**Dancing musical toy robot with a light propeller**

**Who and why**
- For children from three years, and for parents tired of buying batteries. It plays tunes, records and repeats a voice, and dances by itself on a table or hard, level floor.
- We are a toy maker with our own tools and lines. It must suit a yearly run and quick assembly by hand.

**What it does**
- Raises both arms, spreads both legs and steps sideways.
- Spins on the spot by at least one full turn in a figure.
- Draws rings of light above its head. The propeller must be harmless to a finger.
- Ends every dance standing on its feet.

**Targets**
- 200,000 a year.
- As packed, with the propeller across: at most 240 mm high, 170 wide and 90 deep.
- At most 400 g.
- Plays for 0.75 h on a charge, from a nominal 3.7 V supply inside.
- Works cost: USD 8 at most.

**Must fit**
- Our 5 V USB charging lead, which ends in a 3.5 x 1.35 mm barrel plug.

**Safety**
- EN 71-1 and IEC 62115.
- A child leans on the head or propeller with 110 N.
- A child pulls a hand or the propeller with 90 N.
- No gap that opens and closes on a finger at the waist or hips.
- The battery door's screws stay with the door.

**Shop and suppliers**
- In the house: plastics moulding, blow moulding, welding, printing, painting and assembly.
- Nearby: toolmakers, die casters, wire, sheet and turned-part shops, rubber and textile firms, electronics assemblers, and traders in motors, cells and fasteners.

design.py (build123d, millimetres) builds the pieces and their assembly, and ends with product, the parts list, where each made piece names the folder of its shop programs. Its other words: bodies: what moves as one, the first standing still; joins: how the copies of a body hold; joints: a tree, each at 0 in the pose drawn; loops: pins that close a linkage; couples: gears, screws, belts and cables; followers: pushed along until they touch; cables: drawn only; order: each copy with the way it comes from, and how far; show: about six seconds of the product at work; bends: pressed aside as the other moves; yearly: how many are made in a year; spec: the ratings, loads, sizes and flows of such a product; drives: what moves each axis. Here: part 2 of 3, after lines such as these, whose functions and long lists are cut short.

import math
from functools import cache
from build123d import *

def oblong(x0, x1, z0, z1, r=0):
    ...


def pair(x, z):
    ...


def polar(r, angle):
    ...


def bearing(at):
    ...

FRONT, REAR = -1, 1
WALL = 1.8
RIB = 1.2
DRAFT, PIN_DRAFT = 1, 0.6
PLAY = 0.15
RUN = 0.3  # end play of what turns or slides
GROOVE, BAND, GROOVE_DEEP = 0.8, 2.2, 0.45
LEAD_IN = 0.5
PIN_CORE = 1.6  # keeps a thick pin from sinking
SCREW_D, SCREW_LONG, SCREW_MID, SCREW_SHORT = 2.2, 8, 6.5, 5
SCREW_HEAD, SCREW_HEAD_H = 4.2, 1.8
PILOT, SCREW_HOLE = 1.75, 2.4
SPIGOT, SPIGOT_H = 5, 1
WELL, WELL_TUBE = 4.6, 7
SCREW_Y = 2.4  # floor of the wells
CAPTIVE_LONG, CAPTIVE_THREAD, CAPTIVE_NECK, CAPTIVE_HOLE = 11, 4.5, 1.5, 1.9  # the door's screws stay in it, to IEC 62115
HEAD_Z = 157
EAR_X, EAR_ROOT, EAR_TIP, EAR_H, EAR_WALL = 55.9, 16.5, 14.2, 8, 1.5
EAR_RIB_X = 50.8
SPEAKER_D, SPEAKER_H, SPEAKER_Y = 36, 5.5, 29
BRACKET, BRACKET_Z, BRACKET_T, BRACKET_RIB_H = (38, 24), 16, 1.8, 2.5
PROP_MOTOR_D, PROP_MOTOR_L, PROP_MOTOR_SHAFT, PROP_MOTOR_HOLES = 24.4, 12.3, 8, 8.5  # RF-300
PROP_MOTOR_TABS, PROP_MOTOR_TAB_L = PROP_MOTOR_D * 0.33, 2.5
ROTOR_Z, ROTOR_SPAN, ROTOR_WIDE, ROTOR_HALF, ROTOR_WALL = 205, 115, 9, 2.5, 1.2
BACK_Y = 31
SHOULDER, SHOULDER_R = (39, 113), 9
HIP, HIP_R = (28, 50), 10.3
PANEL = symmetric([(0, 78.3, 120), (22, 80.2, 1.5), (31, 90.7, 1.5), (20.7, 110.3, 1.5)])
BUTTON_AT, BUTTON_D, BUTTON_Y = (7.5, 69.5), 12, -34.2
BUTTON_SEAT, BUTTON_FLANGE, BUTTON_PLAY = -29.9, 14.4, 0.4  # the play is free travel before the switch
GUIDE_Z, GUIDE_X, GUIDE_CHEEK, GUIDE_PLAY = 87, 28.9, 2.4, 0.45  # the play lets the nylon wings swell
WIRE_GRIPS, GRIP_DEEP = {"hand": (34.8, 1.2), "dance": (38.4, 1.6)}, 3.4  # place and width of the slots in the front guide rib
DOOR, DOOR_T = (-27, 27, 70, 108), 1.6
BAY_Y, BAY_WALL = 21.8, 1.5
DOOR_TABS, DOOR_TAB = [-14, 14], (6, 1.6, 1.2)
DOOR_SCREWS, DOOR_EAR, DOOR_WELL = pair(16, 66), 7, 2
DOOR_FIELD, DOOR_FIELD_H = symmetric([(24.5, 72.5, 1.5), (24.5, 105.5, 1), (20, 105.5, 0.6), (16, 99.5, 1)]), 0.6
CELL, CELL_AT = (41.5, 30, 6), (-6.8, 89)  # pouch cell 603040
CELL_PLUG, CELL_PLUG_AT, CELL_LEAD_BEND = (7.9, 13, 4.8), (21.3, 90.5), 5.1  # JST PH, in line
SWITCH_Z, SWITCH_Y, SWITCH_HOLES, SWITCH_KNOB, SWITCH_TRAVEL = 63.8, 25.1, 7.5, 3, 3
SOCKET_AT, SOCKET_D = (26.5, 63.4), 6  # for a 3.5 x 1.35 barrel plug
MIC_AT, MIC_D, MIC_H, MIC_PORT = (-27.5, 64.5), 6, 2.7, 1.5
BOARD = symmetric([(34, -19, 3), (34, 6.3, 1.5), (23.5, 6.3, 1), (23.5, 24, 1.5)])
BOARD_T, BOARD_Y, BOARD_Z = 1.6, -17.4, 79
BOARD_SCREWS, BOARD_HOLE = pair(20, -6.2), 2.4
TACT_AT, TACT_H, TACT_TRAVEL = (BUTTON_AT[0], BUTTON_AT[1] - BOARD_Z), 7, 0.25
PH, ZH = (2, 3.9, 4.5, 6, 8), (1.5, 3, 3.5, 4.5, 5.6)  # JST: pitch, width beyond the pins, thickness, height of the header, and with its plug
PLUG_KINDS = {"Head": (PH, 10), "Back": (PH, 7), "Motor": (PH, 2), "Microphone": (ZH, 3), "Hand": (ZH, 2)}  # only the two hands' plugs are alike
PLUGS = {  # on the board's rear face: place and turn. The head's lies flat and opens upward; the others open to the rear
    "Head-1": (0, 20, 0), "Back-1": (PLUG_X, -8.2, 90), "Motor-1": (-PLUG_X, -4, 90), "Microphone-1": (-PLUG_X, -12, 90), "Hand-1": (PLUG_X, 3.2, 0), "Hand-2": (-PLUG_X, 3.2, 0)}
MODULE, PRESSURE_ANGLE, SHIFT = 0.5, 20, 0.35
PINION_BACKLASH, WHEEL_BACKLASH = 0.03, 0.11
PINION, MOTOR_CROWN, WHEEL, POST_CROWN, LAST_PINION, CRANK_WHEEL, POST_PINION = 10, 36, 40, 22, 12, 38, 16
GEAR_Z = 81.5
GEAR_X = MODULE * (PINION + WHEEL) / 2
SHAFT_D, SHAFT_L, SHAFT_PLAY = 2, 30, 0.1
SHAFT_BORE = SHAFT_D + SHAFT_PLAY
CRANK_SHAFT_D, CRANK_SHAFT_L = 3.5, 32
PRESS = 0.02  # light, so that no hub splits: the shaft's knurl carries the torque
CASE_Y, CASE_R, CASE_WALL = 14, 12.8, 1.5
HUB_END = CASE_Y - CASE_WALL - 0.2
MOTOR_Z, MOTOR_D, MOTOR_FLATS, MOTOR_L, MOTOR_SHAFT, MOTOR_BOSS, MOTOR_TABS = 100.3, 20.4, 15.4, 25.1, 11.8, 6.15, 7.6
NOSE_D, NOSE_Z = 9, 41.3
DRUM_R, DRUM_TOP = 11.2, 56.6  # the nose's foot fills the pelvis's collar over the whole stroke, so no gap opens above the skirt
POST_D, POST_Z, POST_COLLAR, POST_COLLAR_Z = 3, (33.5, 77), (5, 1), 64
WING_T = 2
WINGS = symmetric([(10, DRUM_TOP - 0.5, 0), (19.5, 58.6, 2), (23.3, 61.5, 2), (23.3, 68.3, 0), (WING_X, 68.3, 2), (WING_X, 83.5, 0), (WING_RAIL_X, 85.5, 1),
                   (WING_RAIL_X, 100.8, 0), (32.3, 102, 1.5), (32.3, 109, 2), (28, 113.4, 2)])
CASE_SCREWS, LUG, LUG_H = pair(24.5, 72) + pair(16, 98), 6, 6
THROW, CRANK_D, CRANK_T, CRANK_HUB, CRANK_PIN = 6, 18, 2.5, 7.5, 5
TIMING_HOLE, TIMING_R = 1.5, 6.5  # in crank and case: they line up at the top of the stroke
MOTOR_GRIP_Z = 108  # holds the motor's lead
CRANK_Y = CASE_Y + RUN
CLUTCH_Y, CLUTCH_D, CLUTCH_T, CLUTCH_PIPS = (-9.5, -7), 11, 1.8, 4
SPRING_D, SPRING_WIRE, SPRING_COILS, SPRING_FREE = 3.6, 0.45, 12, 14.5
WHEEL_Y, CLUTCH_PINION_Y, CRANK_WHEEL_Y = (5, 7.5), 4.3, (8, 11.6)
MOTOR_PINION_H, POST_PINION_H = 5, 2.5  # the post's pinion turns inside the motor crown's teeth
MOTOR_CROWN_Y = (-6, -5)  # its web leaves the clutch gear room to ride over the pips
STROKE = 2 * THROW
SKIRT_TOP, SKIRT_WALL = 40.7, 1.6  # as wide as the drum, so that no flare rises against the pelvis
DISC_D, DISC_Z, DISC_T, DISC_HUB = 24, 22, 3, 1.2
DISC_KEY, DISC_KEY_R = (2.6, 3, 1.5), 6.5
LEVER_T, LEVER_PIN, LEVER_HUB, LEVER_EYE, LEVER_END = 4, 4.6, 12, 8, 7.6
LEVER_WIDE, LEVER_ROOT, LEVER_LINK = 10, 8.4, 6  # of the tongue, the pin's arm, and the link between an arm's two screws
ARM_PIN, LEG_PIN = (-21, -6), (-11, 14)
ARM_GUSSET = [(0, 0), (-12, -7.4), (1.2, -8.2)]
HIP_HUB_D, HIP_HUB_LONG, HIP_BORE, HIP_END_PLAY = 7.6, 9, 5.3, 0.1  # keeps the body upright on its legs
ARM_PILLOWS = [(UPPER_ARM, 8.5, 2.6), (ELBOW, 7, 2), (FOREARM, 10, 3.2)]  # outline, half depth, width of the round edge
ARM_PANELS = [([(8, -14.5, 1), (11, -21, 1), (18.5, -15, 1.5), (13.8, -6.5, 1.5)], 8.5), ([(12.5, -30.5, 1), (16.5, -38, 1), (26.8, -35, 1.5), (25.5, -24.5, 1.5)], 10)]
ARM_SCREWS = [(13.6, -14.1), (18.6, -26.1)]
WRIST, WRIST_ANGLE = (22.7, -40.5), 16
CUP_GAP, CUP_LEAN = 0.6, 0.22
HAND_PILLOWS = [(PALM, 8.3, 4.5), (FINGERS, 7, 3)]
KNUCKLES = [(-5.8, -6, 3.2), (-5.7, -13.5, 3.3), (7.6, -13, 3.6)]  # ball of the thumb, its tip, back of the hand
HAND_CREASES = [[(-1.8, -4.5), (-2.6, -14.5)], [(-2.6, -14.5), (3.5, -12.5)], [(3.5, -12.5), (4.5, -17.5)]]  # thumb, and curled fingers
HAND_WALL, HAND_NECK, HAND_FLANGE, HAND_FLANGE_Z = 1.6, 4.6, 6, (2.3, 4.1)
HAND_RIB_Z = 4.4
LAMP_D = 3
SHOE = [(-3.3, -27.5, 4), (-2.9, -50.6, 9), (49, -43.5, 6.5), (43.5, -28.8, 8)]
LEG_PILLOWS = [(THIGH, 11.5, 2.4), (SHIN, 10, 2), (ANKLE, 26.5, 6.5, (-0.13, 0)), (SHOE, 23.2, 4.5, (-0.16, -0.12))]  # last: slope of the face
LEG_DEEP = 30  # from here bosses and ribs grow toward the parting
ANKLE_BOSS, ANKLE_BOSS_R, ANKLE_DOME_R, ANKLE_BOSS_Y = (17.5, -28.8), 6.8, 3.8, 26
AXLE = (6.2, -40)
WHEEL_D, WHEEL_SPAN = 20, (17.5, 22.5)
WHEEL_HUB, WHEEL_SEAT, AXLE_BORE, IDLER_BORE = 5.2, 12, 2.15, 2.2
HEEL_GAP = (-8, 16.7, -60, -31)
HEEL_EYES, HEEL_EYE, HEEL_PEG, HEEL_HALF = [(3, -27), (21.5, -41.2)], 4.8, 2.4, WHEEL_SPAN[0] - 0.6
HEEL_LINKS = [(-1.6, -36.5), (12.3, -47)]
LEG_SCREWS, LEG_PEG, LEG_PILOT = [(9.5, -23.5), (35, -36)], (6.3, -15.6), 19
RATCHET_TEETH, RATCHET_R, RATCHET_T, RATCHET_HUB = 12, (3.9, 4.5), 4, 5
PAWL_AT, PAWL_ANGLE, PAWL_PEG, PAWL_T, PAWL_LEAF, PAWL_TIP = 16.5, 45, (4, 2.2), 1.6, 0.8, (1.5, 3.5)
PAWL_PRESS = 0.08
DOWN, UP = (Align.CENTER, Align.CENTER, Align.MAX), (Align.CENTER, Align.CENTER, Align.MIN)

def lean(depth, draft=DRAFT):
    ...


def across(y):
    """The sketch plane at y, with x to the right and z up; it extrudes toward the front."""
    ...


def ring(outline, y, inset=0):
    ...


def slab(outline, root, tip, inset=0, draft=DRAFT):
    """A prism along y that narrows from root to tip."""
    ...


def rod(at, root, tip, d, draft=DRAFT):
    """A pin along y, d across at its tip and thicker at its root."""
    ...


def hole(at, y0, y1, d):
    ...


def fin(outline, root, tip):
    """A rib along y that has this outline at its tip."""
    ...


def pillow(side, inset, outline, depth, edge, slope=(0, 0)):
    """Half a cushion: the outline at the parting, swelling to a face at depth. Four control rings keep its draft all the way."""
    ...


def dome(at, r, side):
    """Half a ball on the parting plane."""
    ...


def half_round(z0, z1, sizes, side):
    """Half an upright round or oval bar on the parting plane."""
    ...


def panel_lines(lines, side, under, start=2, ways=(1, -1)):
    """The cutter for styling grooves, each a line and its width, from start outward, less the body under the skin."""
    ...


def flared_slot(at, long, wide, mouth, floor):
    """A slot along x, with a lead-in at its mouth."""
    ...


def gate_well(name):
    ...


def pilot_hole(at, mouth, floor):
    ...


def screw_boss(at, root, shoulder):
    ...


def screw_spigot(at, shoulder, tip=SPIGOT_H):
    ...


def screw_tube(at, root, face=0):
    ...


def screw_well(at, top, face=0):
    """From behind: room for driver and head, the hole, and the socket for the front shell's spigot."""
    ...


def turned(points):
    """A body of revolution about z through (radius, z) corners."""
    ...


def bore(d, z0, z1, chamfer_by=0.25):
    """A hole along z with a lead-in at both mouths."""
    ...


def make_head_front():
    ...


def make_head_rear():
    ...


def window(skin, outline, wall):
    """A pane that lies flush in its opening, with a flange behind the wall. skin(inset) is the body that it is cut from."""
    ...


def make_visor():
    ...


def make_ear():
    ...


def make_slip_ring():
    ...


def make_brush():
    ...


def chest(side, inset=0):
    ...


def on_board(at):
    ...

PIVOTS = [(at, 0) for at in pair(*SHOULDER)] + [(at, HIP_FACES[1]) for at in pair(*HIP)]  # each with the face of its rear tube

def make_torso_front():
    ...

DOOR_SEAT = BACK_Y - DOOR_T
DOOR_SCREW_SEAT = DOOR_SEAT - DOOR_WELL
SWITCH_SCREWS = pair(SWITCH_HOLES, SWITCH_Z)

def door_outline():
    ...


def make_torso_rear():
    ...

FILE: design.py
def make_chest_panel():
    with BuildPart() as panel:
        add(window(lambda inset: chest(FRONT, inset), PANEL, WALL))
        past_the_ribs = slab(oblong(-40, 40, GUIDE_Z - RIB, GUIDE_Z + RIB), -12, -45, draft=0) - slab(PANEL, -11, -46, PLAY, 0)
        add(past_the_ribs, mode=Mode.SUBTRACT)
    return panel.part


BUTTON_STEM_Y = BOARD_Y - BOARD_T - TACT_H - BUTTON_PLAY


def make_button():
    """Its stem's end is z = 0; the cap looks to +z."""
    r, seat, top = BUTTON_D / 2, BUTTON_STEM_Y - BUTTON_SEAT, BUTTON_STEM_Y - BUTTON_Y
    with BuildPart() as button:
        add(turned([(0, seat - RIB), (BUTTON_FLANGE / 2, seat - RIB), (BUTTON_FLANGE / 2, seat), (r, seat), (r - 0.08, top - 0.4), (0, top)]))
        fillet(button.edges().filter_by(GeomType.CIRCLE).sort_by(Axis.Z)[-1], 0.8)
        add(turned([(0, 0), (r - 1.2, 0), (r - 1.3, top - 1.7), (0, top - 1.4)]), mode=Mode.SUBTRACT)
        Cone(1.1, 1.2, top - 1, align=UP)
    return button.part


def make_battery_door():
    """Held at all four corners; its raised field stiffens it over the cell. Each screw's thread cuts through its hole once, and then keeps it there."""
    wide, long, thick = DOOR_TAB
    with BuildPart() as door:
        add(slab(door_outline(), DOOR_SEAT, BACK_Y, PLAY, 0))
        for x in DOOR_TABS:
            add(slab(oblong(x - wide / 2, x + wide / 2, DOOR[3] - 2.5, DOOR[3] - PLAY), DOOR_SEAT, DOOR_SEAT - 0.2 - thick, draft=0))
            add(slab(oblong(x - wide / 2, x + wide / 2, DOOR[3] - 1, DOOR[3] + long), DOOR_SEAT - 0.2, DOOR_SEAT - 0.2 - thick, draft=0))
        add(slab(DOOR_FIELD, BACK_Y, BACK_Y + DOOR_FIELD_H, draft=0))
        for at in DOOR_SCREWS:
            add(rod(at, DOOR_SEAT, DOOR_SCREW_SEAT, DOOR_EAR - 0.6))
            add([rod(at, BACK_Y, BACK_Y - DOOR_WELL, WELL - 0.1), hole(at, DOOR_SCREW_SEAT, BACK_Y, CAPTIVE_HOLE)], mode=Mode.SUBTRACT)
    return door.part


def make_main_board():
    with BuildPart() as board:
        with BuildSketch():
            add(Face(ring(BOARD, 0)).rotate(Axis.X, -90))
            with Locations(*BOARD_SCREWS):
                Circle(BOARD_HOLE / 2, mode=Mode.SUBTRACT)
        extrude(amount=BOARD_T)
    return board.part


# ---------------------------------------------------------------- gearbox

def wing_slot(pivot, pin):
    """Middle and length of the way that a lever's pin makes in the wing."""
    ends = [pivot[0] + pin[0], pivot[0] - math.sqrt(math.hypot(*pin) ** 2 - (pin[1] - STROKE) ** 2)]
    return (sum(ends) / 2, pivot[1] + pin[1]), abs(ends[0] - ends[1]) + 1


def wing_slots():
    return [(at, long) for middle, long in (wing_slot(SHOULDER, ARM_PIN), wing_slot(HIP, LEG_PIN)) for at in pair(*middle)]


TOWER_Y = MOTOR_FLATS / 2 + 0.1 + CASE_WALL
TOWER = oblong(-MOTOR_D / 2 - 0.1, MOTOR_D / 2 + 0.1, GEAR_Z + 5, MOTOR_Z + MOTOR_L + 0.2, 0.6)  # inside
SHAFTS = {"middle": (0, GEAR_Z), "clutch": (GEAR_X, GEAR_Z), "crank": (-GEAR_X, GEAR_Z)}


def case_body(side, inset=0):
    with BuildPart() as body:
        with BuildSketch(across(0)):
            with Locations(SHAFTS["middle"]):
                SlotCenterToCenter(2 * GEAR_X, 2 * (CASE_R - inset))
        extrude(amount=-side * (CASE_Y - inset), taper=DRAFT)
        add(slab(TOWER, 0, side * (TOWER_Y - inset), inset - CASE_WALL))
    return body.part


def case_openings(side):
    """The room in the nose, and the ways for the post and for the motor's boss and terminals."""
    low, high = POST_COLLAR_Z - 0.15, POST_COLLAR_Z + POST_COLLAR[1] + 0.1
    bush, relief = POST_D / 2 + 0.08, NOSE_D / 2 - CASE_WALL
    with BuildPart() as drum:
        Cylinder(DRUM_R - CASE_WALL, 2 * GEAR_Z)
        add(slab(oblong(-20, 20, NOSE_Z + 2.5, DRUM_TOP - CASE_WALL), 0, side * 20), mode=Mode.INTERSECT)
    with BuildPart() as cutter:
        add(turned([(0, 0), (bush, 0), (bush, NOSE_Z + 3), (relief, NOSE_Z + 3), (relief, low - 1.4), (bush, low - 1.4), (bush, low), (relief, low), (relief, high),
                    (bush, high), (bush, GEAR_Z - 8), (0, GEAR_Z - 8)]))
        add(drum.part)
        with Locations((0, 0, MOTOR_Z)):
            Cylinder(MOTOR_BOSS / 2 + 0.05, 6)
        with BuildSketch(Plane.XY.offset(MOTOR_Z + MOTOR_L - 1)):
            SlotCenterToCenter(2 * MOTOR_TABS - 3, MOTOR_BOSS + 0.3)
        extrude(amount=60)
    return cutter.part


def case_half(side, outer):
    with BuildPart() as case:
        add(case_body(side))
        add(half_round(DRUM_TOP - 1, GEAR_Z - CASE_R + 1, (NOSE_D / 2, NOSE_D / 2), side))
        add(half_round(NOSE_Z, DRUM_TOP, (DRUM_R, DRUM_R), side) & slab(oblong(-20, 20, NOSE_Z, DRUM_TOP), 0, side * 20))
        add(outer)
        floor = fin(oblong(-MOTOR_D, MOTOR_D, MOTOR_Z - 1.5, MOTOR_Z - 0.1), side * 9, 0)
        add(case_body(side, CASE_WALL) - floor, mode=Mode.SUBTRACT)
        add(case_openings(side), mode=Mode.SUBTRACT)
        for name, at in SHAFTS.items():
            journal = {FRONT: CRANK_SHAFT_D, REAR: CRANK_HUB}[side] if name == "crank" else SHAFT_D
            add(hole(at, side * (HUB_END - 1), side * (CASE_Y + 1), journal + SHAFT_PLAY), mode=Mode.SUBTRACT)
    return case.part


def make_gearbox_front():
    with BuildPart() as lugs:
        for x, z in CASE_SCREWS:
            with BuildSketch(across(0)):
                toward = Vector(math.copysign(GEAR_X, x), GEAR_Z) if z < GEAR_Z else Vector(0, z)
                inward = (toward - Vector(x, z)).normalized() * 2
                SlotCenterPoint(Vector(x, z) + inward, (x, z), LUG)
            extrude(amount=LUG_H, taper=DRAFT)
    with BuildPart() as case:
        add(case_half(FRONT, lugs.part))
        add([hole(at, 0, 1.2, 3.8) for at in CASE_SCREWS])
        add([pilot_hole(at, 1.2, -LUG_H) for at in CASE_SCREWS], mode=Mode.SUBTRACT)
    return case.part


CASE_SCREW_Y = 2.6


def make_gearbox_rear():
    wings = slab(WINGS, 0, WING_T, draft=0).fuse(*[hole(at, 0, CASE_SCREW_Y, LUG) for at in CASE_SCREWS])
    with BuildPart() as case:
        add(case_half(REAR, wings))
        add([flared_slot(at, long, LEVER_PIN + 0.25, 0, WING_T) for at, long in wing_slots()], mode=Mode.SUBTRACT)
        add(hole((-GEAR_X, GEAR_Z + TIMING_R), HUB_END, CASE_Y, TIMING_HOLE), mode=Mode.SUBTRACT)
        add([rod(at, TOWER_Y - 0.5, TOWER_Y + 2.2, 2) for at in pair(1 + WIRE_GRIPS["dance"][1] / 2, MOTOR_GRIP_Z)])
        add([hole(at, 0, 1.3, 3.9).fuse(hole(at, 0, CASE_SCREW_Y, SCREW_HOLE)) for at in CASE_SCREWS], mode=Mode.SUBTRACT)
    return case.part


def spur(teeth, z0, z1):
    """Involute teeth. A pinion is shifted out and has a tooth on +x; a wheel is shifted in and has a gap there."""
    shift, phase, backlash = (SHIFT, 0, PINION_BACKLASH) if teeth < 17 else (-SHIFT, 180 / teeth, WHEEL_BACKLASH)
    angle, r = math.radians(PRESSURE_ANGLE), MODULE * teeth / 2
    base, tip, root = r * math.cos(angle), r + MODULE * (1 + shift), r - MODULE * (1.25 - shift)
    involute = lambda a: math.tan(a) - a
    half = lambda at: math.degrees((math.pi / 2 + 2 * shift * math.tan(angle) - backlash / MODULE) / teeth + involute(angle) - involute(math.acos(min(base / at, 1))))
    start, edges = max(base, root), []
    for k in range(teeth):
        middle = phase + 360 * k / teeth
        up, down = ([(*polar(at, middle + way * half(at)), z0) for at in (root, start, (start + tip) / 2, tip)] for way in (-1, 1))
        following = (*polar(root, middle + 360 / teeth - half(root)), z0)
        edges += [Edge.make_three_point_arc(*up[1:]), Edge.make_line(up[3], down[3]), Edge.make_three_point_arc(*down[:0:-1]), Edge.make_line(down[0], following)]
        if start > root:
            edges += [Edge.make_line(*up[:2]), Edge.make_line(down[1], down[0])]
    return Solid.extrude(Face(Wire(edges)), (0, 0, z1 - z0))


def crown(teeth, pinion, way, back):
    """A crown rim whose teeth face a pinion on the plane z = 0, from the side way."""
    r, datum = MODULE * teeth / 2, MODULE * (pinion / 2 + SHIFT)
    tip, root = way * (datum - 0.9 * MODULE), way * (datum + 1.3 * MODULE)
    with BuildPart() as tooth:
        with BuildSketch(Plane.YZ.offset(r - 0.3)):
            Polygon((-0.5, root + way * 0.05), (-0.14, tip), (0.14, tip), (0.5, root + way * 0.05), align=None)
        extrude(amount=1.3, dir=(1, 0, 0))
    with BuildPart() as rim:
        add(turned([(r - 0.45, root), (r + 1.15, root), (r + 1.15, back), (r - 0.45, back)]))
        with PolarLocations(0, teeth, 90 + 180 / teeth):
            add(tooth.part)
    return rim.part


def make_motor_pinion():
    with BuildPart() as pinion:
        add(spur(PINION, 0, MOTOR_PINION_H))
        add(bore(SHAFT_D - PRESS, 0, MOTOR_PINION_H), mode=Mode.SUBTRACT)
    return pinion.part


def make_motor_crown():
    """First wheel; it runs free on the middle shaft. As on all the wheels, z is the gearbox's y."""
    (low, high), r = MOTOR_CROWN_Y, MODULE * MOTOR_CROWN / 2 + 1.15
    with BuildPart() as gear:
        add(crown(MOTOR_CROWN, PINION, -1, high))
        add(turned([(0, low), (r, low), (r, high), (2.2, high), (2.1, -0.1), (0, -0.1)]))
        add(spur(PINION, -HUB_END, low))
        add(bore(SHAFT_BORE, -HUB_END, -0.1), mode=Mode.SUBTRACT)
    return gear.part


def make_clutch_gear():
    low, high = CLUTCH_Y
    with BuildPart() as gear:
        add(spur(WHEEL, low, high))
        add([bore(SHAFT_BORE, low, high), gate_well("Clutch gear")], mode=Mode.SUBTRACT)
        with Locations((0, 0, low)):
            with PolarLocations(CLUTCH_D / 2 - 1.4, CLUTCH_PIPS):
                Cone(1.05, 0.35, 0.7, align=UP, mode=Mode.SUBTRACT)
    return gear.part


def make_clutch_disc():
    """Its pips ride out of the gear's dimples against the spring when a limb is held."""
    face = CLUTCH_Y[0]
    with BuildPart() as disc:
        add(turned([(0, -HUB_END), (2.5, -HUB_END), (2.5, face - CLUTCH_T), (CLUTCH_D / 2, face - CLUTCH_T), (CLUTCH_D / 2, face), (0, face)]))
        with Locations((0, 0, face)):
            with PolarLocations(CLUTCH_D / 2 - 1.4, CLUTCH_PIPS):
                Cone(1, 0.4, 0.6, align=UP)
        add(bore(SHAFT_D - PRESS, -HUB_END, face), mode=Mode.SUBTRACT)
    return disc.part


def make_clutch_pinion():
    with BuildPart() as pinion:
        add(spur(PINION, CLUTCH_PINION_Y, HUB_END))
        add([bore(SHAFT_D - PRESS, CLUTCH_PINION_Y, HUB_END), gate_well("Clutch pinion")], mode=Mode.SUBTRACT)
    return pinion.part


SPRING_FITTED = CLUTCH_PINION_Y - CLUTCH_Y[1]


def make_clutch_spring():
    with BuildPart() as spring:
        Cylinder(SPRING_D / 2, SPRING_FITTED, align=UP)
        Cylinder(SPRING_D / 2 - SPRING_WIRE, SPRING_FITTED, align=UP, mode=Mode.SUBTRACT)
    return spring.part


def make_post_crown():
    """Third wheel: its crown turns the post, its pinion the crank."""
    low, high = WHEEL_Y
    with BuildPart() as gear:
        add(spur(WHEEL, low, high))
        add(crown(POST_CROWN, POST_PINION, 1, low))
        add(spur(LAST_PINION, high, HUB_END))
        add(turned([(0, 0.1), (2.1, 0.1), (2.2, low), (0, low)]))
        add([bore(SHAFT_D - PRESS, 0.1, HUB_END), gate_well("Post crown")], mode=Mode.SUBTRACT)
    return gear.part


def make_crank_gear():
    """Its ring runs against the case; the crank's hub enters it."""
    (low, high), r = CRANK_WHEEL_Y, CRANK_HUB / 2 + RUN
    with BuildPart() as gear:
        add(spur(CRANK_WHEEL, low, high))
        add(turned([(r, high), (r + 1.4, high), (r + 1.4, HUB_END), (r, HUB_END)]))
        add([bore(CRANK_SHAFT_D - PRESS, low, high), gate_well("Crank gear")], mode=Mode.SUBTRACT)
    return gear.part


def make_crank():
    foot, face = CRANK_WHEEL_Y[1], CRANK_Y + CRANK_T
    with BuildPart() as crank:
        add(turned([(0, foot), (CRANK_HUB / 2 - 0.3, foot), (CRANK_HUB / 2, foot + 0.3), (CRANK_HUB / 2, CRANK_Y), (CRANK_D / 2, CRANK_Y), (CRANK_D / 2, face), (0, face)]))
        with Locations((0, THROW, face)):
            Cylinder(CRANK_PIN / 2, BAY_Y - BAY_WALL - RUN - face, align=UP)
        chamfer(crank.edges().sort_by(Axis.Z)[-1], LEAD_IN)
        with Locations((0, THROW, face - 1)):
            Cylinder(PIN_CORE / 2, BAY_Y - face, align=UP, mode=Mode.SUBTRACT)
        add(bore(CRANK_SHAFT_D - PRESS, foot, face), mode=Mode.SUBTRACT)
        with Locations((0, -TIMING_R, CRANK_Y)):
            Cylinder(TIMING_HOLE / 2, CRANK_T, align=UP, mode=Mode.SUBTRACT)
    return crank.part


def pin_profile(d, z0, z1):
    r = d / 2
    return [(0, z0), (r - 0.2, z0), (r, z0 + 0.3), (r, z1 - 0.3), (r - 0.2, z1), (0, z1)]


SHAFT_PROFILE = pin_profile(SHAFT_D, -SHAFT_L / 2, SHAFT_L / 2)
AXLE_PROFILE = pin_profile(SHAFT_D, -WHEEL_SPAN[1], WHEEL_SPAN[1])
CRANK_SHAFT_PROFILE = pin_profile(CRANK_SHAFT_D, CRANK_Y + CRANK_T - CRANK_SHAFT_L, CRANK_Y + CRANK_T)
POST_PROFILE = pin_profile(POST_D, *POST_Z)
POST_PROFILE[3:3] = [(POST_D / 2, POST_COLLAR_Z), (POST_COLLAR[0] / 2, POST_COLLAR_Z), (POST_COLLAR[0] / 2, POST_COLLAR_Z + POST_COLLAR[1]), (POST_D / 2, POST_COLLAR_Z + POST_COLLAR[1])]


def make_gear_shaft():
    """Knurled under the post crown, and plain where the motor crown runs."""
    return turned(SHAFT_PROFILE)


def make_clutch_shaft():
    """As the gear shaft, but knurled under clutch disc and pinion."""
    return turned(SHAFT_PROFILE)


def make_crank_shaft():
    """Knurled under gear and crank; its plain end passes right through the front wall."""
    return turned(CRANK_SHAFT_PROFILE)


def make_axle():
    """Knurled under ratchet and wheel, and plain under the idler."""
    return turned(AXLE_PROFILE)


def make_post():
    return turned(POST_PROFILE)


def make_post_pinion():
    with BuildPart() as pinion:
        add(spur(POST_PINION, 0, POST_PINION_H))
        add(bore(POST_D - PRESS, 0, POST_PINION_H), mode=Mode.SUBTRACT)
    return pinion.part


def disc_keys(z, play=0):
    """Two lugs on the floor disc, which the skirt drives."""
    long, wide, high = (size + 2 * play for size in DISC_KEY)
    with BuildPart() as keys:
        with BuildSketch(Plane.XY.offset(z)):
            with Locations(*pair(DISC_KEY_R, 0)):
                Rectangle(long, wide)
        extrude(amount=high, taper=3)
    return keys.part


def make_skirt():
    """Its rim backs the floor disc; the ring inside takes the disc's lugs."""
    top, seat = SKIRT_TOP, DISC_Z + DISC_T
    ceiling, top_r = top - SKIRT_WALL, DRUM_R - lean(top - seat, PIN_DRAFT)
    with BuildPart() as skirt:
        add(turned([(0, seat + DISC_HUB), (2.9, seat + DISC_HUB), (3.15, ceiling),
                    (DISC_KEY_R - 0.75, ceiling), (DISC_KEY_R - 0.5, seat), (DISC_KEY_R + 0.5, seat), (DISC_KEY_R + 0.75, ceiling),
                    (top_r - SKIRT_WALL, ceiling), (DRUM_R - SKIRT_WALL, seat), (DRUM_R, seat), (top_r, top), (0, top)]))
        add([disc_keys(seat - 0.1, PLAY), gate_well("Skirt")], mode=Mode.SUBTRACT)
        r = (POST_D - PRESS) / 2
        add(turned([(0, seat), (PILOT / 2 + 0.05, seat), (PILOT / 2 - 0.04, POST_Z[0]), (r, POST_Z[0]), (r, top - 0.3), (r + 0.3, top), (0, top)]), mode=Mode.SUBTRACT)
    return skirt.part


DISC_SCREW_Z = DISC_T - 0.2


def make_floor_disc():
    r, head = DISC_D / 2, SCREW_HEAD / 2 + 0.4
    with BuildPart() as disc:
        add(turned([(head + 0.3, 0), (r - 0.5, 0), (r - 0.1, 0.5), (r, DISC_T), (4, DISC_T), (3.9, DISC_T + DISC_HUB), (SCREW_HOLE / 2, DISC_T + DISC_HUB),
                    (SCREW_HOLE / 2, DISC_SCREW_Z), (head, DISC_SCREW_Z)]))
        add(disc_keys(DISC_T))
    return disc.part


# ---------------------------------------------------------------- limbs

def lever_arm(end, stations):
    """The outline from the pivot toward end, through (distance, width) stations."""
    edge = [(along, -wide / 2) for along, wide in stations]
    return [Vector(at).rotate(Axis.Z, bearing(end)) for at in edge + [(along, -aside) for along, aside in reversed(edge)]]


def lever(pin, eyes, ball_r):
    """Flat, with a pin on each face, so that it serves left and right. Its tongue is widest where it leaves the ball."""
    with BuildPart() as part:
        with BuildSketch(across(0)):
            Circle(LEVER_HUB / 2)
            Polygon(*lever_arm(eyes[0], [(0, LEVER_WIDE), (ball_r + 3, LEVER_WIDE), (math.hypot(*eyes[0]), LEVER_EYE - 0.2)]), align=None)
            Polygon(*lever_arm(pin, [(0, LEVER_ROOT), (math.hypot(*pin), LEVER_END - 0.2)]), align=None)
            with Locations(pin):
                Circle(LEVER_END / 2)
            for eye, following in zip(eyes, eyes[1:]):
                SlotCenterPoint((Vector(eye) + Vector(following)) / 2, following, LEVER_LINK)
            with Locations(*eyes):
                Circle(LEVER_EYE / 2)
                Circle(SPIGOT / 2 + 0.05, mode=Mode.SUBTRACT)
        extrude(amount=LEVER_T / 2, both=True)
        reach = LEVER_T / 2 + RUN + WING_T + LEAD_IN + 0.2
        add(hole(pin, -reach, reach, LEVER_PIN))
        chamfer([part.edges().sort_by(Axis.Y)[k] for k in (0, -1)], LEAD_IN)
        add(hole(pin, -reach, reach, PIN_CORE), mode=Mode.SUBTRACT)
    return part.part


def make_arm_lever():
    """Both of the arm's screws pass through it."""
    with BuildPart() as part:
        add(lever(ARM_PIN, ARM_SCREWS, SHOULDER_R))
        with BuildSketch(across(0)):
            Polygon(*ARM_GUSSET, align=None)
        extrude(amount=LEVER_T / 2, both=True)
        add(to_rear((0, 0)) * bore(SPIGOT + 0.24, -LEVER_T / 2, LEVER_T / 2), mode=Mode.SUBTRACT)
    return part.part


def make_leg_lever():
    half = HIP_HUB_LONG / 2
    with BuildPart() as part:
        add(lever(LEG_PIN, LEG_SCREWS[:1], HIP_R))
        add(hole((0, 0), -half, half, HIP_HUB_D))
        add(to_rear((0, 0)) * bore(HIP_BORE, -half, half), mode=Mode.SUBTRACT)
        add(hole(LEG_PEG, -half, half, HEEL_PEG + 0.1), mode=Mode.SUBTRACT)
    return part.part


def cup(ball_r, side):
    """The hollow in which a limb cups its ball. In front it closes in; behind it opens, so that the torso's back lifts off with the limbs in place."""
    slope = CUP_LEAN if side == FRONT else -lean(1)
    return Solid.make_cone(ball_r + CUP_GAP + slope, ball_r + CUP_GAP - 15 * slope, 16, Plane((0, -side, 0), x_dir=(0, 0, 1), z_dir=(0, side, 0)))


def limb_body(pillows, side, inset=0):
    with BuildPart() as body:
        for sizes in pillows:
            add(pillow(side, inset, *sizes))
    return body.part


def tongue_notch(boss, ball_r, side):
    """Through the cup's wall: for the lever in front, for wires behind."""
    half = (LEVER_WIDE if side == FRONT else LEVER_LINK) / 2 + 0.05
    notch = slab(oblong(ball_r - 2, ball_r + 3.5, -half, half), -side, -LEVER_T - RUN if side == FRONT else 2.2, draft=0)
    return notch.rotate(Axis.Y, -bearing(boss))


WRIST_PLACE = Pos(WRIST[0], 0, WRIST[1]) * Rot(0, -WRIST_ANGLE, 0)


def wrist_notch(side):
    half = HAND_NECK + 0.1
    return WRIST_PLACE * slab(oblong(-half, half, -2, HAND_FLANGE_Z[1]), -side, side * half, -0.02)


@cache
def arm_shell(side):
    """Front or rear shell of the arm at +x."""
    shoulder = -LEVER_T - RUN
    with BuildPart() as room:
        add(limb_body(ARM_PILLOWS, side, WALL))
        add(rod((0, 0), side * 12, 0, 2 * (SHOULDER_R + CUP_GAP + 1.3)), mode=Mode.SUBTRACT)
        add(WRIST_PLACE * fin(oblong(-12, 12, HAND_RIB_Z, HAND_RIB_Z + RIB), side * 12, 0), mode=Mode.SUBTRACT)
        add([screw_boss(at, -12, shoulder) if side == FRONT else screw_tube(at, 12) for at in ARM_SCREWS], mode=Mode.SUBTRACT)
    with BuildPart() as shell:
        add(limb_body(ARM_PILLOWS, side))
        add(room.part, mode=Mode.SUBTRACT)
        add([cup(SHOULDER_R, side), wrist_notch(side)], mode=Mode.SUBTRACT)
        add(tongue_notch(ARM_SCREWS[0], SHOULDER_R, side), mode=Mode.SUBTRACT)
        with Locations(WRIST_PLACE * Pos(0, 0, HAND_RIB_Z)):
            Cylinder(LAMP_D / 2 + 0.03, 4, mode=Mode.SUBTRACT)
        if side == FRONT:
            add([slab(outline, GROOVE_DEEP - depth, -depth - 1, draft=0) for outline, depth in ARM_PANELS], mode=Mode.SUBTRACT)
            add([screw_spigot(at, shoulder) for at in ARM_SCREWS])
            add([pilot_hole(at, SPIGOT_H, -6.5) for at in ARM_SCREWS], mode=Mode.SUBTRACT)
        else:
            add([hole(at, 0, -RUN, WELL_TUBE) for at in ARM_SCREWS])  # clamp the lever
            add([screw_well(at, 12) for at in ARM_SCREWS], mode=Mode.SUBTRACT)
    return shell.part


def other_side(shell):
    with BuildPart() as mirrored:
        add(shell)
        mirror(about=Plane.YZ, mode=Mode.REPLACE)
    return mirrored.part


def make_right_arm_front():
    return arm_shell(FRONT)


def make_right_arm_rear():
    return arm_shell(REAR)


def make_left_arm_front():
    return other_side(arm_shell(FRONT))


def make_left_arm_rear():
    return other_side(arm_shell(REAR))


def hand_room(side, inset):
    return limb_body(HAND_PILLOWS, side, inset).fuse(slab(oblong(-HAND_NECK, HAND_NECK, -6, 8), 0, side * (HAND_NECK - inset), inset))


def hand_half(side):
    with BuildPart() as hand:
        add(limb_body(HAND_PILLOWS, side))
        add(panel_lines([(line, GROOVE) for line in HAND_CREASES], side, limb_body(HAND_PILLOWS, side, GROOVE_DEEP), ways=[1]), mode=Mode.SUBTRACT)
        add([dome((x, z), r, side) for x, z, r in KNUCKLES])
        add(slab(oblong(-HAND_NECK, HAND_NECK, -3, HAND_FLANGE_Z[1] - 0.5), 0, side * HAND_NECK))
        add(slab(oblong(-HAND_FLANGE, HAND_FLANGE, *HAND_FLANGE_Z), 0, side * HAND_FLANGE))
        add(hand_room(side, HAND_WALL), mode=Mode.SUBTRACT)
    return hand.part


def make_hand_palm():
    """Front of the hand at +x, and back of the other."""
    return hand_half(FRONT)


def make_hand_back():
    return hand_half(REAR)


def heel_gap(side):
    deep = side * (WHEEL_SPAN[1] + 2 * RUN)
    return slab(oblong(*HEEL_GAP), -side, deep).fuse(rod(AXLE, -side, deep, WHEEL_D + 1.2))


def pawl_place():
    return Pos(AXLE[0], 0, AXLE[1]) * Rot(0, -PAWL_ANGLE, 0)

@cache
def leg_shell(side):
    """Front or rear shell of the leg at +x."""
    deep, shoulder, (long, wide) = side * LEG_DEEP, -LEVER_T - RUN, PAWL_PEG
    with BuildPart() as room:
        add(limb_body(LEG_PILLOWS, side, WALL))
        add(rod(ANKLE_BOSS, side * (ANKLE_BOSS_Y - 11), side * (ANKLE_BOSS_Y - 1.2), 4.4, 12))
        add(rod((0, 0), deep, 0, 2 * (HIP_R + CUP_GAP + 1.3)), mode=Mode.SUBTRACT)
        add([screw_boss(at, deep, shoulder) if side == FRONT else screw_tube(at, deep) for at in LEG_SCREWS], mode=Mode.SUBTRACT)
        add([rod(at, deep, side * (HEEL_HALF + 0.1), HEEL_PEG + 0.9) for at in HEEL_EYES], mode=Mode.SUBTRACT)
        add(pawl_place() * fin(oblong(PAWL_AT - long / 2 - 1, PAWL_AT + long / 2 + 1, -wide / 2, wide / 2), deep, side * PAWL_T / 2), mode=Mode.SUBTRACT)
        if side == FRONT:
            add(rod(LEG_PEG, deep, shoulder, HEEL_PEG + 1), mode=Mode.SUBTRACT)
            with BuildSketch(across(shoulder - RUN)):  # a web braces the two bosses that carry the lever
                SlotCenterPoint((Vector(LEG_PEG) + Vector(LEG_SCREWS[0])) / 2, LEG_PEG, RIB)
            extrude(amount=LEG_DEEP, taper=-PIN_DRAFT, mode=Mode.SUBTRACT)
    with BuildPart() as boss:
        with BuildSketch(Plane.XY):
            with BuildLine():
                top, r = side * ANKLE_BOSS_Y, ANKLE_BOSS_R
                Polyline((0, top + side * 1.2), (0, top - side * 8), (r + 0.2, top - side * 8), (r - 0.4, top), (r - 1.4, top), (r - 1.7, top - side * 0.6), (ANKLE_DOME_R, top - side * 0.6))
                TangentArc((0, top + side * 1.2), (ANKLE_DOME_R, top - side * 0.6), tangent=(1, 0))
            make_face()
        revolve(axis=Axis.Y)
    with BuildPart() as shell:
        add(limb_body(LEG_PILLOWS, side))
        with Locations((ANKLE_BOSS[0], 0, ANKLE_BOSS[1])):
            add(boss.part)
        add(room.part, mode=Mode.SUBTRACT)
        add([cup(HIP_R, side), heel_gap(side)], mode=Mode.SUBTRACT)
        add(rod(AXLE, side * (WHEEL_SPAN[1] + 3.6), side * (WHEEL_SPAN[0] + 1.8), WHEEL_HUB))
        add(rod(AXLE, 0, side * (WHEEL_SPAN[1] + 1.5), AXLE_BORE, PIN_DRAFT), mode=Mode.SUBTRACT)
        add([hole(at, side * (HEEL_HALF + 0.1), side * (HEEL_HALF - 2.9), HEEL_PEG) for at in HEEL_EYES])
        if side == FRONT:
            add(tongue_notch(LEG_SCREWS[0], HIP_R, side), mode=Mode.SUBTRACT)
            add([screw_spigot(at, shoulder) for at in LEG_SCREWS])
            add(hole(LEG_PEG, shoulder, -RUN, HEEL_PEG))
            add(pawl_place() * slab(oblong(PAWL_AT - long / 2, PAWL_AT + long / 2, -wide / 2, wide / 2), -PAWL_T / 2, PAWL_T / 2 - 0.1, draft=0))
            add([pilot_hole(at, SPIGOT_H, -LEG_PILOT) for at in LEG_SCREWS], mode=Mode.SUBTRACT)
        else:
            add(hole(LEG_SCREWS[0], 0, -RUN, WELL_TUBE))  # clamps the lever
            add([screw_well(at, deep) for at in LEG_SCREWS], mode=Mode.SUBTRACT)
    return shell.part


def make_right_leg_front():
    return leg_shell(FRONT)


def make_right_leg_rear():
    return leg_shell(REAR)


def make_left_leg_front():
    return other_side(leg_shell(FRONT))


def make_left_leg_rear():
    return other_side(leg_shell(REAR))


def make_heel():
    """The piece of sole between the two wheels."""
    with BuildPart() as heel:
        add(slab(SHOE, 0, HEEL_HALF, 0.3, PIN_DRAFT))
        add(slab(SHOE, 0, HEEL_HALF, 0.3 + WALL, -PIN_DRAFT), mode=Mode.SUBTRACT)
        add(slab(oblong(*HEEL_GAP), 0, HEEL_HALF, 0.4), mode=Mode.INTERSECT)
        for eye, start in zip(HEEL_EYES, HEEL_LINKS):
            with BuildSketch(across(0)):
                SlotCenterPoint((Vector(eye) + Vector(start)) / 2, eye, WALL)
            extrude(amount=-HEEL_HALF, taper=DRAFT)
            add(rod(eye, 0, HEEL_HALF, HEEL_EYE))
            add(rod(eye, HEEL_HALF, 0, HEEL_PEG - 0.1, PIN_DRAFT), mode=Mode.SUBTRACT)
        mirror(about=Plane.XZ)
    return heel.part


def heel_wheel(bore_d):
    """z runs outward from the middle of the foot."""
    (low, high), r = WHEEL_SPAN, WHEEL_D / 2
    with BuildPart() as wheel:
        add(turned([(0, RATCHET_HUB), (WHEEL_HUB / 2 - 0.1, RATCHET_HUB), (WHEEL_HUB / 2, low), (r - 0.5, low), (r, low + 0.5), (r - 0.05, high - 0.5), (r - 0.5, high),
                    (r - 1.7, high), (r - 1.8, low + 1.5), (0, low + 1.5)]))
        add(turned([(0, RATCHET_HUB), (1.45, RATCHET_HUB), (1.35, WHEEL_SEAT), (0, WHEEL_SEAT)]), mode=Mode.SUBTRACT)
        add(bore(bore_d, WHEEL_SEAT, low + 1.5), mode=Mode.SUBTRACT)
    return wheel.part


def make_wheel():
    """Fast on the axle with the ratchet. It is the rear one, which carries 1.1 N of the foot's 1.8: it grips with 0.6 N against the other foot's drag of 0.1."""
    return heel_wheel(SHAFT_D - PRESS)


def make_idler_wheel():
    """In front; it runs free, so that the foot can swivel."""
    return heel_wheel(IDLER_BORE)


def make_ratchet():
    root, tip = RATCHET_R
    with BuildPart() as ratchet:
        with BuildSketch():
            Polygon(*[polar(r, 12 + 360 * k / RATCHET_TEETH) for k in range(RATCHET_TEETH) for r in (root, tip)], align=None)
        extrude(amount=RATCHET_T / 2, both=True)
        Cylinder(2.3, 2 * RATCHET_HUB)
        add(bore(SHAFT_D - PRESS, -RATCHET_HUB, RATCHET_HUB), mode=Mode.SUBTRACT)
    return ratchet.part


def make_pawl():
    """A leaf that trails on the ratchet; its origin is the axle."""
    (x, y), (long, wide) = PAWL_TIP, PAWL_PEG
    root = PAWL_AT - long / 2 - 1.4
    with BuildPart() as pawl:
        with BuildSketch():
            Polygon((x, y), (root + 0.5, 1.4), (root + 0.5, 1.4 + PAWL_LEAF + 0.1), (x + 0.12, y + PAWL_LEAF), align=None)
            with Locations((PAWL_AT, 0)):
                RectangleRounded(long + 2.8, wide + 2.8, 0.6)
                Rectangle(long, wide - PAWL_PRESS, mode=Mode.SUBTRACT)
        extrude(amount=PAWL_T / 2, both=True)
    return pawl.part


# ---------------------------------------------------------------- bought parts

def screw(d, long, head, high, point):
    r = d / 2
    with BuildPart() as part:
        add(turned([(0, -long), (r * (0.2 if point > 1 else 0.75), -long), (r, point - long), (r, 0), (head / 2, 0), (head / 2, 0.55 * high), (head / 3, high), (0, high)]))
        with Locations((0, 0, high)):
            Box(d, 0.5, 1, align=DOWN, mode=Mode.SUBTRACT)
            Box(0.5, d, 1, align=DOWN, mode=Mode.SUBTRACT)
    return part.part


def make_screw():
    return screw(SCREW_D, SCREW_LONG, SCREW_HEAD, SCREW_HEAD_H, 1.75)


def make_rotor_screw():
    return screw(SCREW_D, SCREW_MID, SCREW_HEAD, SCREW_HEAD_H, 1.75)


def make_short_screw():
    return screw(SCREW_D, SCREW_SHORT, SCREW_HEAD, SCREW_HEAD_H, 1.75)


def make_door_screw():
    """Captive: waisted between head and thread."""
    neck = CAPTIVE_LONG - CAPTIVE_THREAD
    with BuildPart() as part:
        add(screw(SCREW_D, CAPTIVE_LONG, SCREW_HEAD, SCREW_HEAD_H, 0.5))
        add(turned([(CAPTIVE_NECK / 2, 0), (CAPTIVE_NECK / 2, -neck), (SCREW_D, -neck), (SCREW_D, 0)]), mode=Mode.SUBTRACT)
    return part.part


def make_motor_screw():
    return screw(2, 4, 4, 1.6, 0.25)


def make_dance_motor():
    with BuildPart() as motor:
        with BuildSketch():
            Circle(MOTOR_D / 2)
            Rectangle(MOTOR_D + 1, MOTOR_FLATS, mode=Mode.INTERSECT)
        extrude(amount=-MOTOR_L)
        fillet(motor.faces().sort_by(Axis.Z)[-1].edges(), 0.8)
        with Locations((0, 0, -MOTOR_L - 1.5)):
            Cylinder(MOTOR_BOSS / 2, MOTOR_L + 3, align=UP)
        with Locations(*[(x, y, -MOTOR_L) for x, y in pair(MOTOR_TABS, 0)]):
            Box(0.4, 2, 3, align=DOWN)  # terminals
        Cylinder(SHAFT_D / 2 + 0.02, 8, mode=Mode.SUBTRACT)
        with Locations(*pair(6.2, 0)):
            Cylinder(1, 3, align=DOWN, mode=Mode.SUBTRACT)
    return motor.part


def make_dance_motor_shaft():
    return turned(pin_profile(SHAFT_D, -3.9, MOTOR_SHAFT))


def make_propeller_motor():
    cap, boss, boss_h = 2.5, 6, 1.2
    with BuildPart() as motor:
        Cylinder(PROP_MOTOR_D / 2, PROP_MOTOR_L - cap, align=DOWN)
        fillet(motor.faces().sort_by(Axis.Z)[-1].edges(), 0.9)
        with Locations((0, 0, cap - PROP_MOTOR_L)):
            Cylinder(PROP_MOTOR_D / 2 - 0.5, cap, align=DOWN)  # plastic end cap
        Cylinder(boss / 2, boss_h, align=UP)
        Cylinder(SHAFT_D / 2 + 0.02, 2 * boss_h + 2, mode=Mode.SUBTRACT)
        with Locations((0, 0, -PROP_MOTOR_L)):
            Cylinder(boss / 2, PROP_MOTOR_TAB_L / 2, align=DOWN)  # rear bearing
            with Locations(*pair(PROP_MOTOR_TABS, 0)):
                Box(0.4, PROP_MOTOR_D * 0.1, PROP_MOTOR_TAB_L, align=DOWN)  # terminals
        with Locations(*pair(PROP_MOTOR_HOLES, 0)):
            Cylinder(1, 6, mode=Mode.SUBTRACT)
    return motor.part


def make_propeller_motor_shaft():
    with BuildPart() as shaft:
        with Locations((0, 0, PROP_MOTOR_SHAFT)):
            Cylinder(SHAFT_D / 2, PROP_MOTOR_SHAFT + 2.1, align=DOWN)
        chamfer(shaft.edges().group_by(Axis.Z)[-1], 0.2)
    return shaft.part


SPEAKER_RIM, SPEAKER_GASKET, SPEAKER_TRAY, SPEAKER_FLOOR, SPEAKER_CUP = 2.4, 0.7, 3, 29, 16
SPEAKER_MID = (SPEAKER_FLOOR + SPEAKER_CUP) / 4
SPEAKER_PADS = [(x, y, -SPEAKER_TRAY - 1.1) for x, y in pair(SPEAKER_CUP * 0.1, -SPEAKER_MID)]


def make_speaker():
    r, floor, rim = SPEAKER_D / 2, SPEAKER_FLOOR / 2, -SPEAKER_GASKET
    inner = r - SPEAKER_RIM - 0.8
    with BuildPart() as basket:
        add(turned([(0, -SPEAKER_TRAY), (floor, -SPEAKER_TRAY), (inner, rim), (r, rim), (r, rim - 0.5), (inner + 0.5, rim - 0.5), (floor + 0.4, -SPEAKER_TRAY - 0.5), (0, -SPEAKER_TRAY - 0.5)]))
        with PolarLocations(SPEAKER_MID, 6):
            Cylinder(1.5, 100, mode=Mode.SUBTRACT)
        with Locations((0, 0, -SPEAKER_H)):
            Cylinder(SPEAKER_CUP / 2, SPEAKER_H - SPEAKER_TRAY, align=UP)  # the magnet in its cup
        fillet(basket.edges().group_by(Axis.Z)[0], 0.5)
    return basket.part


def make_speaker_cone():
    a, g, c = SPEAKER_D / 2 - SPEAKER_RIM, -SPEAKER_GASKET, SPEAKER_CUP * 0.36
    roll, low = 0.07 * SPEAKER_D, -SPEAKER_TRAY + 0.6
    with BuildPart() as cone:
        with BuildSketch(Plane.XZ):
            with BuildLine():
                for up in (0, 0.25):
                    Line((a - 0.02, g + up), (a - 0.8, g + up))
                    ThreePointArc((a - 0.8, g + up), (a - 0.8 - roll / 2, g + up + 0.1 * roll), (a - 0.8 - roll, g + up))
                    Line((a - 0.8 - roll, g + up), (c, low + up))
                    ThreePointArc((c, low + up), (c / 2, low + up + 0.19 * c), (0, low + up + 0.25 * c))
                Line((a - 0.02, g), (a - 0.02, g + 0.25))
                Line((0, low + 0.25 * c), (0, low + 0.25 * c + 0.25))
            make_face()
        revolve(axis=Axis.Z)
    return cone.part


def make_speaker_gasket():
    with BuildPart() as gasket:
        Cylinder(SPEAKER_D / 2, SPEAKER_GASKET, align=DOWN)
        Cylinder(SPEAKER_D / 2 - SPEAKER_RIM, SPEAKER_GASKET, align=DOWN, mode=Mode.SUBTRACT)
    return gasket.part


def make_speaker_terminals():
    with BuildPart() as terminals:
        with Locations((0, -SPEAKER_MID, -SPEAKER_TRAY - 0.5)):
            Box(SPEAKER_CUP * 0.38, (SPEAKER_FLOOR - SPEAKER_CUP) / 2 - 0.6, 0.6, align=DOWN)
        with Locations(*SPEAKER_PADS):
            Cylinder(SPEAKER_CUP * 0.08, 0.2, align=DOWN)  # solder
    return terminals.part


MIC_CLOTH, MIC_PADS = 0.2, pair(1.1, 0)


def make_microphone():
    with BuildPart() as can:
        Cylinder(MIC_D / 2, MIC_H, align=UP)
        fillet(can.edges().group_by(Axis.Z)[-1], 0.25)
        fillet(can.edges().group_by(Axis.Z)[0], 0.15)
        Cylinder(MIC_D / 2 - 0.6, 0.2, align=UP, mode=Mode.SUBTRACT)
        with Locations((0, 0, 0.2)):
            Cylinder(MIC_D / 2 - 0.2, MIC_H - 0.4, align=UP, mode=Mode.SUBTRACT)
        with Locations((0, 0, MIC_H)):
            Cylinder(0.4, 1, mode=Mode.SUBTRACT)
    return can.part


def make_microphone_cloth():
    with BuildPart() as cloth:
        with Locations((0, 0, MIC_H)):
            Cylinder(2.2, MIC_CLOTH, align=UP)
    return cloth.part


def make_microphone_board():
    with BuildPart() as board:
        with Locations((0, 0, 0.2)):
            Cylinder(MIC_D / 2 - 0.2, 0.4, align=UP)
    return board.part


def make_microphone_terminals():
    with BuildPart() as terminals:
        with Locations(*[(x, y, 0.2) for x, y in MIC_PADS]):
            Cylinder(0.65, 0.4, align=DOWN)
        with Locations((*MIC_PADS[0], 0.2)):
            Box(1.3, 0.65, 0.05, align=(Align.MIN, Align.CENTER, Align.MAX))  # joins ground to the can
    return terminals.part


def make_cell():
    long, wide, thick = CELL
    with BuildPart() as cell:
        Box(long - 4.5, wide, thick, align=UP)
        fillet(cell.edges().filter_by(Axis.X), 1.8)
        with Locations((long / 2, 0, thick / 2)):
            Box(4.5, wide - 1.5, 3.6)  # protection board under tape
    return cell.part


def make_cell_connector():
    """The cell's plug, and the socket on the board's lead."""
    wide, long, high = CELL_PLUG
    with BuildPart() as connector:
        with Locations((0, -2, 0)):
            Box(wide, long - 4, high, align=UP)
        with Locations((0, 0, high / 2)):
            Box(wide - 1, long, high - 0.6)
    return connector.part


LAMP_LEGS = 2.5


def make_lamp():
    with BuildPart() as lamp:
        Cylinder(LAMP_D / 2, 5.2, align=UP)
        fillet(lamp.edges().sort_by(Axis.Z)[-1], 1.4)
        Cylinder(1.9, 1, align=UP)
        with Locations(*pair(1.27, 0)):
            Box(0.5, 0.5, LAMP_LEGS, align=DOWN)
    return lamp.part


SWITCH_BODY = 5


def make_switch():
    with BuildPart() as switch:
        Box(2 * SWITCH_HOLES + 4.5, 5.6, 0.5, align=DOWN)
        Box(10.4, 5.6, SWITCH_BODY, align=DOWN)
        Box(SWITCH_KNOB + SWITCH_TRAVEL, SWITCH_KNOB + 0.2, 2.5, align=DOWN, mode=Mode.SUBTRACT)
        with Locations(*pair(SWITCH_HOLES, 0)):
            Cylinder(SCREW_HOLE / 2, 2, mode=Mode.SUBTRACT)
        with Locations(*[(x, 0, -SWITCH_BODY) for x in (-3, 0, 3)]):
            Box(0.4, 1.4, 2, align=DOWN)
    return switch.part


def make_switch_knob():
    with BuildPart() as knob:
        with Locations((0, 0, -2.45)):
            Box(SWITCH_KNOB, SWITCH_KNOB, 9.5, align=UP)
        chamfer(knob.faces().sort_by(Axis.Z)[-1].edges(), 0.4)
    return knob.part


SOCKET_LONG = 10


def make_charge_socket():
    with BuildPart() as socket:
        add(turned([(0, -SOCKET_LONG), (SOCKET_D / 2, -SOCKET_LONG), (SOCKET_D / 2, 0), (4, 0), (4, 1), (1.9, 1), (1.9, -8), (0.65, -8), (0.65, -0.5), (0, -0.3)]))
        with Locations(*[(0, y, -SOCKET_LONG) for y in (-1.8, 1.8)]):
            Box(1.6, 0.3, 3, align=DOWN)
    return socket.part


def make_socket_nut():
    with BuildPart() as nut:
        with BuildSketch():
            RegularPolygon(4, 6, major_radius=False)
            Circle(SOCKET_D / 2, mode=Mode.SUBTRACT)
        extrude(amount=1.8)
    return nut.part


def make_tact_switch():
    side, high = 3, 3.5
    with BuildPart() as body:
        Box(2 * side, 2 * side, high - 0.4, align=UP)
        with Locations((0, 0, high)):
            Box(2 * side - 0.3, 2 * side - 0.3, 0.4, align=DOWN)  # the steel cover
            with GridLocations(1.52 * side, 1.52 * side, 2, 2):
                Cylinder(0.14 * side, 0.2, align=UP)
            Cylinder(1.85, 2.6, mode=Mode.SUBTRACT)
        for y in (-2.25, 2.25):
            with BuildSketch(Plane.XZ.offset(y)):
                Polygon((2.7, 1), (3.4, 1), (3.4, 0), (4.5, 0), (4.5, 0.3), (3.7, 0.3), (3.7, 1.3), (2.7, 1.3), align=None)
                mirror(about=Plane.YZ)
            extrude(amount=0.35, both=True)
    return body.part


def make_tact_plunger():
    with BuildPart() as plunger:
        with Locations((0, 0, TACT_H)):
            Cylinder(1.75, 4.3, align=DOWN)
        chamfer(plunger.faces().sort_by(Axis.Z)[-1].edges(), 0.15)
    return plunger.part


SHROUD, HEADER_FLOOR, PLUG_KEY = 0.5, 1.2, 1


def plug_sizes(kind):
    (pitch, ends, thick, high, mated), ways = PLUG_KINDS[kind]
    return pitch * (ways - 1) + ends, thick, high, mated


def plug_nose(kind, play=0):
    """What enters the header, with its key. The plug comes from +z, and the pins run along x."""
    wide, thick, high, _ = plug_sizes(kind)
    with BuildPart() as nose:
        with BuildSketch(Plane.XY.offset(HEADER_FLOOR)):
            Rectangle(wide - 2 * SHROUD + play, thick - 2 * SHROUD + play)
            Rectangle(PLUG_KEY + play, thick / 2, align=(Align.CENTER, Align.MIN))
        extrude(amount=high - HEADER_FLOOR)
    return nose.part


def header(kind):
    with BuildPart() as part:
        Box(*plug_sizes(kind)[:3], align=UP)
        add(plug_nose(kind, -PRESS), mode=Mode.SUBTRACT)  # grips its plug by friction
    return part.part


def plug(kind):
    wide, thick, high, mated = plug_sizes(kind)
    with BuildPart() as part:
        add(plug_nose(kind))
        with Locations((0, 0, high)):
            Box(wide, thick - 2 * SHROUD, mated - high, align=UP)
    return part.part


def make_head_header():
    return header("Head")


def make_head_plug():
    return plug("Head")


def make_back_header():
    return header("Back")


def make_back_plug():
    return plug("Back")


def make_motor_header():
    return header("Motor")


def make_motor_plug():
    return plug("Motor")


def make_microphone_header():
    return header("Microphone")


def make_microphone_plug():
    return plug("Microphone")


def make_hand_header():
    return header("Hand")


def make_hand_plug():
    return plug("Hand")


# ---------------------------------------------------------------- where things sit

HEAD = Pos(0, 0, HEAD_Z)
ROTOR = Pos(0, 0, ROTOR_Z)
BOARD_PLACE = Pos(0, BOARD_Y, BOARD_Z) * Rot(90, 0, 0)
TACT_PLACE = BOARD_PLACE * Pos(*TACT_AT, BOARD_T)
PLUG_PLACES = {name: Pos(x, BOARD_Y, BOARD_Z + z) * Rot(0, -angle, 0) * Rot(-90, 0, 0) for name, (x, z, angle) in PLUGS.items()}
PLUG_PLACES["Head-1"] *= Pos(0, 2.2, PH[2] / 2) * Rot(90, 0, 0)
SIDES = {"right": 1, "left": -1}
TURN = {1: Rot(0, 0, 0), -1: Rot(0, 0, 180)}


def to_rear(at, y=0):
    """A place whose z looks to the rear."""
    return Pos(at[0], y, at[1]) * Rot(-90, 0, 0)


def to_front(at, y=0):
    return Pos(at[0], y, at[1]) * Rot(90, 0, 0)


def on(pivot, way, at=(0, 0)):
    """A limb's point in the robot, on the side way."""
    return way * (pivot[0] + at[0]), pivot[1] + at[1]


def limb(pivot, way, y=0):
    return Pos(way * pivot[0], y, pivot[1])


def hand_place(way):
    return limb(SHOULDER, way) * TURN[way] * WRIST_PLACE


DANCE_MOTOR = Pos(0, 0, MOTOR_Z) * Rot(180, 0, 0)
PROP_MOTOR = HEAD * Pos(0, 0, BRACKET_Z) * Rot(0, 0, 90)
SPEAKER = to_rear((0, HEAD_Z), SPEAKER_Y) * Rot(0, 0, 180)
SWITCH = to_rear((0, SWITCH_Z), SWITCH_Y)
SOCKET = to_rear(SOCKET_AT, BACK_Y)
MICROPHONE = to_rear(MIC_AT, BACK_Y - WALL - MIC_H - MIC_CLOTH)
CELL_PLACE = to_rear(CELL_AT, BAY_Y)
CELL_PLUG_PLACE = to_rear(CELL_PLUG_AT, BAY_Y) * Rot(0, 0, 180)
EAR_LAMPS = {way: HEAD * TURN[way] * Pos(EAR_RIB_X - 1.05, 0, 0) * Rot(0, 90, 0) for way in (1, -1)}
HAND_LAMPS = {way: hand_place(way) * Pos(0, 0, HAND_RIB_Z + RIB + 1.05) * Rot(180, 0, 0) for way in (1, -1)}

if __name__ == "__main__":
    long_screw, rotor_screw, short_screw, motor_screw, lamp = make_screw(), make_rotor_screw(), make_short_screw(), make_motor_screw(), make_lamp()
    door_screw, hand_header, hand_plug = make_door_screw(), make_hand_header(), make_hand_plug()
    ear, slip_ring, brush, arm_lever, leg_lever = make_ear(), make_slip_ring(), make_brush(), make_arm_lever(), make_leg_lever()
    palm, back, heel, wheel, idler_wheel = make_hand_palm(), make_hand_back(), make_heel(), make_wheel(), make_idler_wheel()
    axle, ratchet, pawl = make_axle(), make_ratchet(), make_pawl()
    ways = SIDES.values()
    assembly = Compound(children=[
        Location() * make_torso_front(),  # Torso front-1
        Location() * make_torso_rear(),  # Torso rear-1
        Location() * make_chest_panel(),  # Chest panel-1
        to_front(BUTTON_AT, BUTTON_STEM_Y) * make_button(),  # Button-1
        BOARD_PLACE * make_main_board(),  # Main board-1
        TACT_PLACE * make_tact_switch(),  # Tact switch-1
        TACT_PLACE * make_tact_plunger(),  # Tact plunger-1
        PLUG_PLACES["Head-1"] * make_head_header(),  # Head header-1
        PLUG_PLACES["Head-1"] * make_head_plug(),  # Head plug-1
        PLUG_PLACES["Back-1"] * make_back_header(),  # Back header-1
        PLUG_PLACES["Back-1"] * make_back_plug(),  # Back plug-1
        PLUG_PLACES["Motor-1"] * make_motor_header(),  # Motor header-1
        PLUG_PLACES["Motor-1"] * make_motor_plug(),  # Motor plug-1
        PLUG_PLACES["Microphone-1"] * make_microphone_header(),  # Microphone header-1
        PLUG_PLACES["Microphone-1"] * make_microphone_plug(),  # Microphone plug-1
        *[PLUG_PLACES[f"Hand-{k}"] * hand_header for k in (1, 2)],  # Hand header
        *[PLUG_PLACES[f"Hand-{k}"] * hand_plug for k in (1, 2)],  # Hand plug
        Location() * make_battery_door(),  # Battery door-1
        CELL_PLACE * make_cell(),  # Cell-1
        CELL_PLUG_PLACE * make_cell_connector(),  # Cell connector-1
        SWITCH * make_switch(),  # Switch-1
        SWITCH * Pos(SWITCH_TRAVEL / 2, 0, 0) * make_switch_knob(),  # Switch knob-1
        SOCKET * make_charge_socket(),  # Charge socket-1
        SOCKET * Pos(0, 0, -WALL - 1.8) * make_socket_nut(),  # Socket nut-1
        MICROPHONE * make_microphone(),  # Microphone-1
        MICROPHONE * make_microphone_cloth(),  # Microphone cloth-1
        MICROPHONE * make_microphone_board(),  # Microphone board-1
        MICROPHONE * make_microphone_terminals(),  # Microphone terminals-1
        *[to_rear(at, face + SCREW_Y) * long_screw for at, face in PIVOTS],  # Torso screw
        *[to_rear(on_board(at), BOARD_Y) * long_screw for at in BOARD_SCREWS],  # Board screw
        *[to_front(at, SWITCH_Y - 0.5) * short_screw for at in SWITCH_SCREWS],  # Switch screw
        *[to_rear(at, BACK_Y - DOOR_WELL) * door_screw for at in DOOR_SCREWS],  # Door screw
        HEAD * make_head_front(),  # Head front-1
        HEAD * make_head_rear(),  # Head rear-1
        HEAD * make_visor(),  # Visor-1
        *[HEAD * TURN[way] * Pos(EAR_X, 0, 0) * Rot(0, 90, 0) * ear for way in ways],  # Ear
        *[EAR_LAMPS[way] * lamp for way in ways],  # Ear lamp
        SPEAKER * make_speaker(),  # Speaker-1
        SPEAKER * make_speaker_cone(),  # Speaker cone-1
        SPEAKER * make_speaker_gasket(),  # Speaker gasket-1
